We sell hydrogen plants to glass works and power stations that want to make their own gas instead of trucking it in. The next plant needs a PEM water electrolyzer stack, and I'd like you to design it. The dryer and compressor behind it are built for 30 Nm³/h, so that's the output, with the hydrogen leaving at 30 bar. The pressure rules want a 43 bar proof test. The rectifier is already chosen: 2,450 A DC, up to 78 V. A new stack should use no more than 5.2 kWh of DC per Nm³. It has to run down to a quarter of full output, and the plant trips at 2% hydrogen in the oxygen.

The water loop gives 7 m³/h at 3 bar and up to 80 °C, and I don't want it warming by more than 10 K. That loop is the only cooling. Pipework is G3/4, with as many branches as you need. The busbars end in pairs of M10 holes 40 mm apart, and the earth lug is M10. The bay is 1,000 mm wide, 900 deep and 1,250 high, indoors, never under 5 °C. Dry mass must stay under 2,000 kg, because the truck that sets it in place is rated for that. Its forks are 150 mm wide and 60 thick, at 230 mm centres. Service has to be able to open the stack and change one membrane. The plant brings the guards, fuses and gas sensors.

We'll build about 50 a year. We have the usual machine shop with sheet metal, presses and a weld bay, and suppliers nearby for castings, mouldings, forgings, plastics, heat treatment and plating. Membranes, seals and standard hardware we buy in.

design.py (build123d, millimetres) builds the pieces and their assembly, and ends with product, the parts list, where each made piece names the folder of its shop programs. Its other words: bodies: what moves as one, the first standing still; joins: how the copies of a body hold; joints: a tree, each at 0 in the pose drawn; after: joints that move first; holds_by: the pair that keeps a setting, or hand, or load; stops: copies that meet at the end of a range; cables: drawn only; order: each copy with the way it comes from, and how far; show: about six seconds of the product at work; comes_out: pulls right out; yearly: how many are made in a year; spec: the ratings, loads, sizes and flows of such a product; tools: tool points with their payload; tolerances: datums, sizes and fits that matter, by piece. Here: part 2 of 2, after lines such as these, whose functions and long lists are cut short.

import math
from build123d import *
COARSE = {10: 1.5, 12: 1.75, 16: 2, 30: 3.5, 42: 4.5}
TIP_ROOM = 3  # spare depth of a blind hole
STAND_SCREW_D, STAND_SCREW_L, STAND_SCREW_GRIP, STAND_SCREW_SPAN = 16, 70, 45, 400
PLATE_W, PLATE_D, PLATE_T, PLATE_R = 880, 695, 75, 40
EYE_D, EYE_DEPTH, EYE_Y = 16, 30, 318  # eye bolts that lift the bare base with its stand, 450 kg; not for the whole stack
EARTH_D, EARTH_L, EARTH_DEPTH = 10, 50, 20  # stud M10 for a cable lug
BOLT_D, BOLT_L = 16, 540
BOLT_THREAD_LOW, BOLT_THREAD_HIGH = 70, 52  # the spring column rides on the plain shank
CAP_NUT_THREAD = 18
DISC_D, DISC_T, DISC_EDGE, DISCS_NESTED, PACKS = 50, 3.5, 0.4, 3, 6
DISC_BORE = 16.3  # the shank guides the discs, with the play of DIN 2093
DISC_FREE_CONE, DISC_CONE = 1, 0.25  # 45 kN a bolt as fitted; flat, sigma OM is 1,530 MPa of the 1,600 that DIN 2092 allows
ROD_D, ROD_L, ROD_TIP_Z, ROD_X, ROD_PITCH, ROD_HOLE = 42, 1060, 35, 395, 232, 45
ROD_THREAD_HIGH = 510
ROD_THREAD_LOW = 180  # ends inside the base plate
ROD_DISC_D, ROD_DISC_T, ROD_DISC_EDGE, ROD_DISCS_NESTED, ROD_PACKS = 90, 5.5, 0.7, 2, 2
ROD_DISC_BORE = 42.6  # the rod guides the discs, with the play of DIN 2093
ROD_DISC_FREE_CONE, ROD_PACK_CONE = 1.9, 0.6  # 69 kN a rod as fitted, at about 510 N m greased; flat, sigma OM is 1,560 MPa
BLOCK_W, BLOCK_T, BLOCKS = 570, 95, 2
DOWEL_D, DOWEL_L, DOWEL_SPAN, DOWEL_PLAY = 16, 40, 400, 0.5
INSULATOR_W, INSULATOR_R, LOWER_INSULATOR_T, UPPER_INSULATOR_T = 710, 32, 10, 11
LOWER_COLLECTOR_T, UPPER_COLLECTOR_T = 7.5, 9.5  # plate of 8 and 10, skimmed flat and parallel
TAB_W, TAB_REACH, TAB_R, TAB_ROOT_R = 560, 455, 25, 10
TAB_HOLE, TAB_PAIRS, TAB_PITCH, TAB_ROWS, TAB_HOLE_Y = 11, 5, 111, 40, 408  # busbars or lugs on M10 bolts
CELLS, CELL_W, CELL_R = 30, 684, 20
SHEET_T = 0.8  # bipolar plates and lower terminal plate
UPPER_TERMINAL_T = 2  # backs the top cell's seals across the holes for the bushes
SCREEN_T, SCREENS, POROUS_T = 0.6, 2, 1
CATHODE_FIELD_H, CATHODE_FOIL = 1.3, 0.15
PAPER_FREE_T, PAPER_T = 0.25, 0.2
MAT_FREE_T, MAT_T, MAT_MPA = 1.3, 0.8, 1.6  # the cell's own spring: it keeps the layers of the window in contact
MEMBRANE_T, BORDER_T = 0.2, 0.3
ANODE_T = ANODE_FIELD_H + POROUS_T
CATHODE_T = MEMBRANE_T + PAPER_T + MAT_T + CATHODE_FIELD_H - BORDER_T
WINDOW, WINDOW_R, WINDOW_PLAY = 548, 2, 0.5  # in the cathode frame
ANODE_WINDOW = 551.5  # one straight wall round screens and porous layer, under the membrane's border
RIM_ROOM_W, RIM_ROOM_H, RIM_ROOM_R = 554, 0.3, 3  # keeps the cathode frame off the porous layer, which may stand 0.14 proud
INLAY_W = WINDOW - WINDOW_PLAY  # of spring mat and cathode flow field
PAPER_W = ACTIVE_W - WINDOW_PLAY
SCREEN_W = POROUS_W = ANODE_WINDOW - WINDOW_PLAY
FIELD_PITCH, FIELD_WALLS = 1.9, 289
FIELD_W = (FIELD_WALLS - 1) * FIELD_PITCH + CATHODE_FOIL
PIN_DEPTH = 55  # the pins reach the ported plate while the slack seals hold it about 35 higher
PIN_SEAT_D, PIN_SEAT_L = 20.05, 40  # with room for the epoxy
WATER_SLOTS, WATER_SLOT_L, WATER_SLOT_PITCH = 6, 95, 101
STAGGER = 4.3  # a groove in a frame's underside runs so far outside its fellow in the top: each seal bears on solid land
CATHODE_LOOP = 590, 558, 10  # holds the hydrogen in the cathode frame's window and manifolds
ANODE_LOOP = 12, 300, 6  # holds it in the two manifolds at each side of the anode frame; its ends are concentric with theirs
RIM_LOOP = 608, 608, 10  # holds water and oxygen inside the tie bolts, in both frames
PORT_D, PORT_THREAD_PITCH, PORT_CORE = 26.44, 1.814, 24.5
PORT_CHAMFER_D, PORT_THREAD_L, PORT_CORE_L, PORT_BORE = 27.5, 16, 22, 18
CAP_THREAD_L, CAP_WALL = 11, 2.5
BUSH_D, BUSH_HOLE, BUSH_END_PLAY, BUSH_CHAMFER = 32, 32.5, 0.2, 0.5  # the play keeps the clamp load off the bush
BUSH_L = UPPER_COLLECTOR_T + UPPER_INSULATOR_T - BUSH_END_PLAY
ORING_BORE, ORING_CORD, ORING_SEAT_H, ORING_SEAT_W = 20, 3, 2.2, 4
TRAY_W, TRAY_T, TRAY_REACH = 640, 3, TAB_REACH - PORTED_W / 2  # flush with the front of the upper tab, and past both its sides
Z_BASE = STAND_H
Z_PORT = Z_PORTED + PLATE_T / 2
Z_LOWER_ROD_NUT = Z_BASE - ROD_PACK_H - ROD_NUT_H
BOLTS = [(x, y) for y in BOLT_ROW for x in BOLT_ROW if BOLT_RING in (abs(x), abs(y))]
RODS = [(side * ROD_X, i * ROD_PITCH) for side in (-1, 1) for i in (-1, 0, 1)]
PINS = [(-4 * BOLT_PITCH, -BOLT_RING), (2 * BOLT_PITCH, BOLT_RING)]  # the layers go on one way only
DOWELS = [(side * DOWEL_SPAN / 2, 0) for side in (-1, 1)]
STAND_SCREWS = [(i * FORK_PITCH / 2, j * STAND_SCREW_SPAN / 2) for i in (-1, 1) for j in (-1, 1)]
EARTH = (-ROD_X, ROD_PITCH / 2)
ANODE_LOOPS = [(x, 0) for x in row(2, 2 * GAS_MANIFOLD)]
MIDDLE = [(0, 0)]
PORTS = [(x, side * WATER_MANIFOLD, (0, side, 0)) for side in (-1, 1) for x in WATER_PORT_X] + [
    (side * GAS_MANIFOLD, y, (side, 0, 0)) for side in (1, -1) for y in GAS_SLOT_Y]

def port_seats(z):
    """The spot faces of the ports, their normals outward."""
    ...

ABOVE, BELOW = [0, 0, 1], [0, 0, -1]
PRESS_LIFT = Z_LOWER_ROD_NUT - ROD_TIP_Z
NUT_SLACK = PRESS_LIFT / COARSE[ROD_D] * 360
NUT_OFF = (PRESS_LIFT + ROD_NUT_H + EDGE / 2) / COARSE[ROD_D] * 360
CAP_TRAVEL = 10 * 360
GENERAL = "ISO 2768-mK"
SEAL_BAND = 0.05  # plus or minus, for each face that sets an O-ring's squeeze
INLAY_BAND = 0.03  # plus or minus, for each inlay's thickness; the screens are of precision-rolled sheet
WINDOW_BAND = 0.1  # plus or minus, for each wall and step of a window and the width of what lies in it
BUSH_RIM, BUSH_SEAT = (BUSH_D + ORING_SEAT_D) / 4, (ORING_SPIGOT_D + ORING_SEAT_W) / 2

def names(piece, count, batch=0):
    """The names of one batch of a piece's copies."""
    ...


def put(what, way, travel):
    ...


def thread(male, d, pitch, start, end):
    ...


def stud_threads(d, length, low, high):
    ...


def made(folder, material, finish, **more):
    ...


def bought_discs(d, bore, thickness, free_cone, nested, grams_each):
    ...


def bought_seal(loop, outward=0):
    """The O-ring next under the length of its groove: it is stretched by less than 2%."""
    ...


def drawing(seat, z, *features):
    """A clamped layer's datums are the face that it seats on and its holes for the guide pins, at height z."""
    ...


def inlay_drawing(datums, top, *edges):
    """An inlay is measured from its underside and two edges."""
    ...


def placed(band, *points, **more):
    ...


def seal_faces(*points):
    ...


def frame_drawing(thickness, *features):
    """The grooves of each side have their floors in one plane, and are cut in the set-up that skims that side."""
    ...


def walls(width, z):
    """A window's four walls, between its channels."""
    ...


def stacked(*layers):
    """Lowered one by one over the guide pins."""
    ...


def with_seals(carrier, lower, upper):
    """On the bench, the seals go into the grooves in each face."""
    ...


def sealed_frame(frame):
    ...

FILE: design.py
def cell_order(n):
    """The screens are welded in a jig that takes one tongue at each end. The anode frame goes over them; each frame locates what lies in it."""
    lower_screen, upper_screen = SCREEN_PACKS[n - 1]
    return [
        {"group": f"screen pack {n}", "steps": [{"put": [lower_screen]}, put(upper_screen, ABOVE, 5)]},
        *stacked(f"@screen pack {n}"),
        *sealed_frame(f"Anode frame-{n}"),
        *stacked(f"Porous layer-{n}", f"Membrane-{n}"),
        *sealed_frame(f"Cathode frame-{n}"),
        *stacked(f"Carbon paper-{n}", f"Spring mat-{n}", f"Cathode flow field-{n}"),
        *stacked(f"Bipolar plate-{n}" if n < CELLS else "Upper terminal plate-1"),
    ]


SCREEN_PACKS = [names("Anode flow screen", SCREENS, i) for i in range(CELLS)]
# Each frame's seals: those in its underside, and those in its top
FRAME_SEALS = {f"{side} frame-{i + 1}": [names(f"{face} {side.lower()} seal", len(places), i) + names(f"{face} rim seal", 1, batch * CELLS + i)
                                         for face in ("Lower", "Upper")]
               for batch, (side, places) in enumerate((("Anode", ANODE_LOOPS), ("Cathode", MIDDLE))) for i in range(CELLS)}
BUSH_RINGS = dict(zip(names("Passage bush", len(PORTS)), zip(names("O-ring", len(PORTS)), names("O-ring", len(PORTS), 1))))
SLEEVED_BOLTS = dict(zip(names("Tie bolt", len(BOLTS)), names("Bolt sleeve", len(BOLTS))))
ON_RODS = [names("Rod washer", len(RODS)), *[names("Rod disc spring pack", len(RODS), i + 1) for i in range(ROD_PACKS)], names("Rod nut", len(RODS))]


def assembly_order():
    bolts, rods, ports = len(BOLTS), len(RODS), len(PORTS)
    return [
        {"put": ["Stand-1"]},
        put("Base plate-1", ABOVE, 50),
        put(names("Stand screw", len(STAND_SCREWS)), BELOW, 130),
        *[put(copy, ABOVE, EARTH_L) for copy in ("Earth stud-1", "Earth nut-1", "Earth washer-1", "Earth washer-2", "Earth nut-2")],
        put(names("Guide pin", len(PINS)), ABOVE, 60),
        *stacked("Lower insulator-1", "Lower collector-1", "Lower terminal plate-1"),
        *[step for i in range(CELLS) for step in cell_order(i + 1)],
        *stacked("Upper collector-1", "Upper insulator-1"),
        *[with_seals(bush, *rings) for bush, rings in BUSH_RINGS.items()],
        put([f"@{bush} with seals" for bush in BUSH_RINGS], ABOVE, 40),
        put("Ported plate-1", ABOVE, 60),
        *[{"group": f"{bolt} with sleeve", "steps": [{"put": [bolt]}, put(sleeve, BELOW, 400)]} for bolt, sleeve in SLEEVED_BOLTS.items()],
        put([f"@{bolt} with sleeve" for bolt in SLEEVED_BOLTS], ABOVE, 440),
        put(names("Disc spring pack", bolts), BELOW, 80),
        put(names("Tie nut", bolts), BELOW, 70),
        put(names("Tie nut", bolts, 1), BELOW, 60),
        put(names("Seat washer", bolts), ABOVE, 120),
        *[put(names("Disc spring pack", bolts, i + 1), ABOVE, 120) for i in range(PACKS)],
        put(names("Thrust washer", bolts), ABOVE, 60),
        put(names("Tie nut", bolts, 2), ABOVE, 60),  # tightened crosswise in stages, until each spring column is 4.5 lower than it stood free
        put(names("Tie nut", bolts, 3), ABOVE, 40),
        put(names("Cap nut", bolts), ABOVE, 30),
        *[step for i in range(BLOCKS) for step in (put(names("Block dowel", len(DOWELS), i), ABOVE, 30), put(f"Pressure block-{i + 1}", ABOVE, 140))],
        put("Press plate-1", ABOVE, 50),
        put(names("Press rod", rods), ABOVE, 800),
        *[put(batch, ABOVE, 300) for batch in ON_RODS],
        put(names("Rod disc spring pack", rods), BELOW, 170),
        put(names("Rod nut", rods, 1), BELOW, Z_LOWER_ROD_NUT),
        put("Drip tray-1", (0, -1, 0), TRAY_REACH),
        *[put([cap for cap, port in zip(names("Port cap", ports), PORTS) if port[2] == out], out, 20)
          for out in dict.fromkeys(port[2] for port in PORTS)],
    ]


NUT_JOINTS = [f"rod nut {i + 1}" for i in range(len(RODS))]
CAP_JOINTS = [f"port cap {i + 1}" for i in range(len(PORTS))]
# What lies on each rod, from the top down: over the press plate, and under the base
ROD_PILES = list(zip(*reversed(ON_RODS)))
LOWER_ROD_PILES = list(zip(names("Rod disc spring pack", len(RODS)), names("Rod nut", len(RODS), 1)))
PORT_MOUTHS = [list(seat.offset(-PORT_CORE_L).origin) for seat in port_seats(Z_PORT)]

product = {
    "name": "PEM water electrolyzer stack",
    "yearly": 50,
    "pieces": {
        "Stand": made("stand", "aluminium 5083", "#a9aaae paint"),
        "Base plate": made("base_plate", "stainless steel 420", "stainless steel", threads=[  # from quenched and tempered plate
            *[thread(False, STAND_SCREW_D, COARSE[STAND_SCREW_D], (x, y, 0), (x, y, EYE_DEPTH)) for x, y in STAND_SCREWS],
            thread(False, EARTH_D, COARSE[EARTH_D], (*EARTH, PLATE_T), (*EARTH, PLATE_T - EARTH_DEPTH - TIP_ROOM))]),
        "Ported plate": made("ported_plate", "stainless steel 316LN", "stainless steel", threads=[
            thread(False, PORT_D, PORT_THREAD_PITCH, seat.origin, seat.offset(-PORT_THREAD_L).origin) for seat in port_seats(PLATE_T / 2)]),
        "Pressure block": made("pressure_block", "aluminium 5083", "#dededd paint"),
        "Press plate": made("press_plate", "stainless steel 304", "stainless steel"),
        "Press rod": made("press_rod", "alloy steel 42CrMo4", "blackened steel", threads=stud_threads(ROD_D, ROD_L, ROD_THREAD_LOW, ROD_THREAD_HIGH)),
        "Tie bolt": made("tie_bolt", "alloy steel 42CrMo4", "zinc steel", threads=stud_threads(BOLT_D, BOLT_L, BOLT_THREAD_LOW, BOLT_THREAD_HIGH)),
        "Bolt sleeve": made("bolt_sleeve", "filament-wound GRP", "#b9c08a plastic"),
        "Seat washer": made("seat_washer", "steel C45", "zinc steel"),
        "Thrust washer": made("thrust_washer", "stainless steel 420", "stainless steel"),
        "Rod washer": made("rod_washer", "alloy steel 42CrMo4", "zinc steel"),
        "Guide pin": made("guide_pin", "G10 laminate", "#b9c08a plastic"),
        "Lower insulator": made("lower_insulator", "GPO-3 laminate", "#ead9b8 plastic"),
        "Upper insulator": made("upper_insulator", "GPO-3 laminate", "white plastic"),
        "Drip tray": made("drip_tray", "GPO-3 laminate", "white plastic"),
        "Lower collector": made("lower_collector", "copper ETP", "gold"),
        "Upper collector": made("upper_collector", "copper ETP", "nickel"),
        "Passage bush": made("passage_bush", "PEEK", "#b8a888 plastic"),
        "Lower terminal plate": made("lower_terminal_plate", "titanium grade 2", "titanium"),
        "Upper terminal plate": made("upper_terminal_plate", "titanium grade 2", "titanium"),
        "Bipolar plate": made("bipolar_plate", "titanium grade 2", "titanium"),
        "Anode frame": made("anode_frame", "PEI", "#4d301b plastic"),
        "Cathode frame": made("cathode_frame", "PEI", "#4d301b plastic"),
        "Anode flow screen": made("anode_flow_screen", "titanium grade 2", "titanium"),
        "Cathode flow field": made("cathode_flow_field", "stainless steel 316L", "stainless steel"),
        "Porous layer": {"bought": f"sintered porous titanium sheet {POROUS_W:g} +-{WINDOW_BAND} square x {POROUS_T} +-{INLAY_BAND}, 35% open, pores 20 micron, "
                                   "edges deburred, both faces platinized", "material": "titanium grade 2", "finish": "titanium", "grams": 890},
        "Membrane": {"bought": "catalyst-coated PFSA membrane 0.18, EW 1100, iridium 2 and platinum 1 mg/cm2, with platinum recombination layer, "
                               f"in a PEN border {BORDER_T}, cut to drawing", "material": "PFSA ionomer", "finish": "#35220f plastic", "grams": 175},
        "Carbon paper": {"bought": f"carbon paper gas diffusion layer {PAPER_W:g} +-{WINDOW_BAND} square, {PAPER_FREE_T} free, {PAPER_T} under {MAT_MPA} MPa",
                         "material": "graphite", "finish": "#222222 paint", "grams": 40},
        "Spring mat": {"bought": f"crimped knitted wire spring mat {INLAY_W:g} +-{WINDOW_BAND} square, {MAT_FREE_T} thick and 75% open when free, "
                                 f"{MAT_T} +-{INLAY_BAND} under {MAT_MPA} MPa, etched, both faces platinized, 5 mOhm cm2 at most against carbon paper",
                       "material": "stainless steel 316L", "finish": "stainless steel", "grams": 780},
        "Upper anode seal": bought_seal(ANODE_LOOP),
        "Lower anode seal": bought_seal(ANODE_LOOP, STAGGER),
        "Upper cathode seal": bought_seal(CATHODE_LOOP),
        "Lower cathode seal": bought_seal(CATHODE_LOOP, STAGGER),
        "Upper rim seal": bought_seal(RIM_LOOP),
        "Lower rim seal": bought_seal(RIM_LOOP, STAGGER),
        "O-ring": {"bought": f"ORING {ORING_BORE}x{ORING_CORD}", "material": "rubber EPDM"},
        "Port cap": {"bought": "threaded protection plug G3/4", "material": "HDPE", "finish": "#f7e400 plastic", "grams": 7,
                     "threads": [thread(True, PORT_D, PORT_THREAD_PITCH, (0, 0, 0), (0, 0, -CAP_THREAD_L))]},
        # Each pack of nested discs is drawn as one solid
        "Disc spring pack": bought_discs(DISC_D, DISC_BORE, DISC_T, DISC_FREE_CONE, DISCS_NESTED, grams_each=48),
        "Rod disc spring pack": bought_discs(ROD_DISC_D, ROD_DISC_BORE, ROD_DISC_T, ROD_DISC_FREE_CONE, ROD_DISCS_NESTED, grams_each=213),
        "Tie nut": {"bought": f"ISO4032 M{BOLT_D}", "finish": "zinc steel"},
        "Cap nut": {"bought": f"domed cap nut GB 923 M{BOLT_D}", "material": "stainless steel 304", "finish": "stainless steel", "grams": 50,
                    "threads": [thread(False, BOLT_D, COARSE[BOLT_D], (0, 0, 0), (0, 0, CAP_NUT_THREAD))]},
        "Rod nut": {"bought": f"ISO4032 M{ROD_D}", "finish": "blackened steel"},
        "Stand screw": {"bought": f"ISO4762 M{STAND_SCREW_D}x{STAND_SCREW_L}", "finish": "stainless steel"},
        "Block dowel": {"bought": f"ISO2338 {DOWEL_D}x{DOWEL_L}", "finish": "stainless steel"},
        "Earth stud": {"bought": f"ROD M{EARTH_D}x{EARTH_L}", "finish": "stainless steel"},
        "Earth nut": {"bought": f"ISO4032 M{EARTH_D}", "finish": "stainless steel"},
        "Earth washer": {"bought": f"ISO7089 M{EARTH_D}", "finish": "stainless steel"},
    },
    "bodies": {
        "stack": ["Stand-1", "Base plate-1"],
        "press": ["Press plate-1", *names("Press rod", len(RODS)), *[copy for pile in ROD_PILES for copy in pile]],
        **{joint: list(pile) for joint, pile in zip(NUT_JOINTS, LOWER_ROD_PILES)},
        **{joint: [copy] for joint, copy in zip(CAP_JOINTS, names("Port cap", len(PORTS)))},
    },
    "joins": [
        *[[guide, "Base plate-1", "glue"] for guide in names("Guide pin", len(PINS))],
        ["Drip tray-1", "Ported plate-1", "glue"],  # silicone, all along its back, so that no water runs down behind it
        # The dowels are m6 in H7: tapped in, captive, and loaded in shear only
        *[[dowel, seat, "press"] for i, seat in enumerate(("Ported plate-1", "Pressure block-1")) for dowel in names("Block dowel", len(DOWELS), i)],
        *[[sleeve, bolt, "glue"] for bolt, sleeve in SLEEVED_BOLTS.items()],
        # Dots of adhesive beside the cord keep the lower seals in their grooves until the frame is laid
        *[[seal, frame, "glue"] for frame, (lower, _) in FRAME_SEALS.items() for seal in lower],
        *[[*pack, "weld"] for pack in SCREEN_PACKS],  # laser spots every 25 along each strand carry the current from screen to screen, for 2 mV
        # Nuts, springs and washers rest on each other only while the rods are slack; as drawn the rods clamp them
        *[[upper, lower, "rests"] for pile in ROD_PILES for upper, lower in zip(pile, [*pile[1:], "Press plate-1"])],
        *[[*pile, "rests"] for pile in LOWER_ROD_PILES],
    ],
    "joints": [
        # The rods' pull holds the press on the blocks; once they are slack a hoist lifts it and its weight lowers it
        {"name": "press lift", "type": "slide", "on": "stack", "moves": "press", "at": [*RODS[0], Z_BASE + PLATE_T / 2], "axis": ABOVE,
         "range": [0, PRESS_LIFT], "after": dict.fromkeys(NUT_JOINTS, NUT_SLACK), "holds_by": "load"},
        *[{"name": joint, "type": "screw", "on": "press", "moves": joint, "at": [x, y, Z_LOWER_ROD_NUT], "axis": BELOW,
           "pitch": COARSE[ROD_D], "range": [0, NUT_OFF], "comes_out": True} for joint, (x, y) in zip(NUT_JOINTS, RODS)],
        *[{"name": joint, "type": "screw", "on": "stack", "moves": joint, "at": list(seat.origin), "axis": list(seat.z_dir),
           "pitch": PORT_THREAD_PITCH, "range": [0, CAP_TRAVEL], "comes_out": True} for joint, seat in zip(CAP_JOINTS, port_seats(Z_PORT))],
    ],
    "stops": [
        {"joint": "press lift", "at": 0, "between": ["Press plate-1", f"Pressure block-{BLOCKS}"]},
        {"joint": "press lift", "at": PRESS_LIFT, "between": [LOWER_ROD_PILES[0][0], "Base plate-1"]},
    ],
    # Clamp: 1,970 kN from the tie bolts and 415 kN from the rods, against 480 kN of the spring mats, 10 kN of the seals,
    # and 1,040 kN of gas and water at 30 bar or 1,490 kN at the proof pressure of 43 bar. The frames spring back as the gas takes their load,
    # which raises the clamp to 2,540 and 2,620 kN; with the plates' bowing, the frames keep 240 and 75 N/mm at the least.
    # Supply: the plant's rectifier, 2,450 A DC, by busbars on the lower (+) and upper (-) tab; they lie under the upper one, clear of the drip tray.
    # Load: the thirty cells in series, at 0.82 A/cm2; they give 30.1 Nm3/h of hydrogen, at about 57 V new and 66 V worn.
    # Heat: 31 to 53 kW, which 7 m3/h of process water carries off with a rise of 4 to 6.5 K.
    # Earth: the plant's lug on the earth stud; tie bolts and rods bond the other steel plates to the base.
    # Fuses, relief valves, gas sensing and the guard round the live tabs belong to the plant.
    # The stack carries no motor, heater, valve, sensor or cable: its lines end at the tabs, the stud and the ports.
    "cables": [],
    "tolerances": {
        "Base plate": drawing((0, 0, PLATE_T), PLATE_T - PIN_SEAT_L / 2,
                              *[{"at": [x, y, PLATE_T - PIN_SEAT_L / 2], "size": "H7", "position": 0.1} for x, y in PINS]),
        "Ported plate": drawing((0, 0, 0), PIN_DEPTH / 2, *seal_faces((0, 0, 0)),
                                *[{"at": [x, y, PLATE_T - DOWEL_L / 4], "size": "H7", "position": 0.1} for x, y in DOWELS]),
        "Anode frame": frame_drawing(ANODE_T, *walls(ANODE_WINDOW, ANODE_T / 2)),
        "Cathode frame": frame_drawing(CATHODE_T, *walls(WINDOW, CATHODE_T / 2),
                                       *placed(WINDOW_BAND, ((WINDOW + RIM_ROOM_W) / 4, 0, RIM_ROOM_H))),
        "Anode flow screen": inlay_drawing([(0, 0, 0), (-SCREEN_W / 2, 0, SCREEN_T / 2), (0, SCREEN_W / 2, SCREEN_T / 2)],
                                           (0, 0, SCREEN_T), (SCREEN_W / 2, 0, SCREEN_T / 2), (WATER_SLOT_PITCH, -SCREEN_W / 2, SCREEN_T / 2)),
        "Cathode flow field": inlay_drawing([(-FIELD_PITCH / 2, 0, 0), (-FIELD_W / 2, 0, CATHODE_FIELD_H / 2), (0, INLAY_W / 2, CATHODE_FIELD_H / 2)],
                                            (FIELD_PITCH / 2, 0, CATHODE_FIELD_H), (FIELD_W / 2, 0, CATHODE_FIELD_H / 2), (0, -INLAY_W / 2, CATHODE_FIELD_H / 2)),
        **dict.fromkeys(("Bipolar plate", "Lower terminal plate"), drawing((0, 0, 0), SHEET_T / 2)),
        "Upper terminal plate": drawing((0, 0, 0), UPPER_TERMINAL_T / 2),
        "Lower collector": drawing((0, 0, 0), LOWER_COLLECTOR_T / 2),
        "Lower insulator": drawing((0, 0, 0), LOWER_INSULATOR_T / 2),
        "Upper collector": drawing((0, 0, 0), UPPER_COLLECTOR_T / 2, {"at": [0, 0, UPPER_COLLECTOR_T], "place": SEAL_BAND}),
        "Upper insulator": drawing((0, 0, 0), UPPER_INSULATOR_T / 2, {"at": [0, 0, UPPER_INSULATOR_T], "place": SEAL_BAND}),
        "Passage bush": {"general": GENERAL, "datums": [[BUSH_RIM, 0, 0], [BUSH_D / 2, 0, BUSH_L / 2]],
                         "features": seal_faces((BUSH_SEAT, 0, ORING_SEAT_H), (BUSH_SEAT, 0, BUSH_L - ORING_SEAT_H), (BUSH_RIM, 0, BUSH_L))},
    },
    "order": assembly_order(),
    "show": [
        {"move": dict.fromkeys(NUT_JOINTS, NUT_SLACK), "seconds": 1.2},
        {"move": {"press lift": PRESS_LIFT}, "seconds": 1},
        {"move": {"press lift": 0}, "seconds": 1},
        {"move": dict.fromkeys(NUT_JOINTS, 0), "seconds": 1.2},
        {"move": dict.fromkeys(CAP_JOINTS, CAP_TRAVEL), "seconds": 1},
        {"move": dict.fromkeys(CAP_JOINTS, 0), "seconds": 1},
    ],
    "spec": {
        "size": [PLATE_W, TAB_REACH + INSULATOR_W / 2, ROD_TIP_Z + ROD_L],  # without the rear port caps
        "grams": 1802000,
        "volts": 78, "amps": 2450, "hz": 0, "watts": 191000, "watts_lost": 84000, "cooling": "process water", "ip": "IP00",
        "ka": 10, "bil_kv": 1.5, "celsius": [5, 80],
        "mates": [["Ported plate-1", "G3/4"], ["Earth stud-1", f"stud M{EARTH_D}"],
                  ["Lower collector-1", f"holes {TAB_ROWS}"], ["Upper collector-1", f"holes {TAB_ROWS}"]],
        "swap": {"pull": [0, -1, 0], "grip": "Stand-1", "release": "busbar bolts and pipe fittings", "live": False, "tools": True},
        "loads": [{"in": "Ported plate-1", "bar": 30}],  # the gas also pushes the end plates apart, against the clamp
        "flows": [
            {"of": "water", "bar": 3, "in": PORT_MOUTHS[2], "out": PORT_MOUTHS[WATER_SLOTS + 2]},
            {"of": "hydrogen", "bar": 30, "in": PORT_MOUTHS[-1], "out": PORT_MOUTHS[-3]},  # it forms in the cells and leaves by both
        ],
    },
}
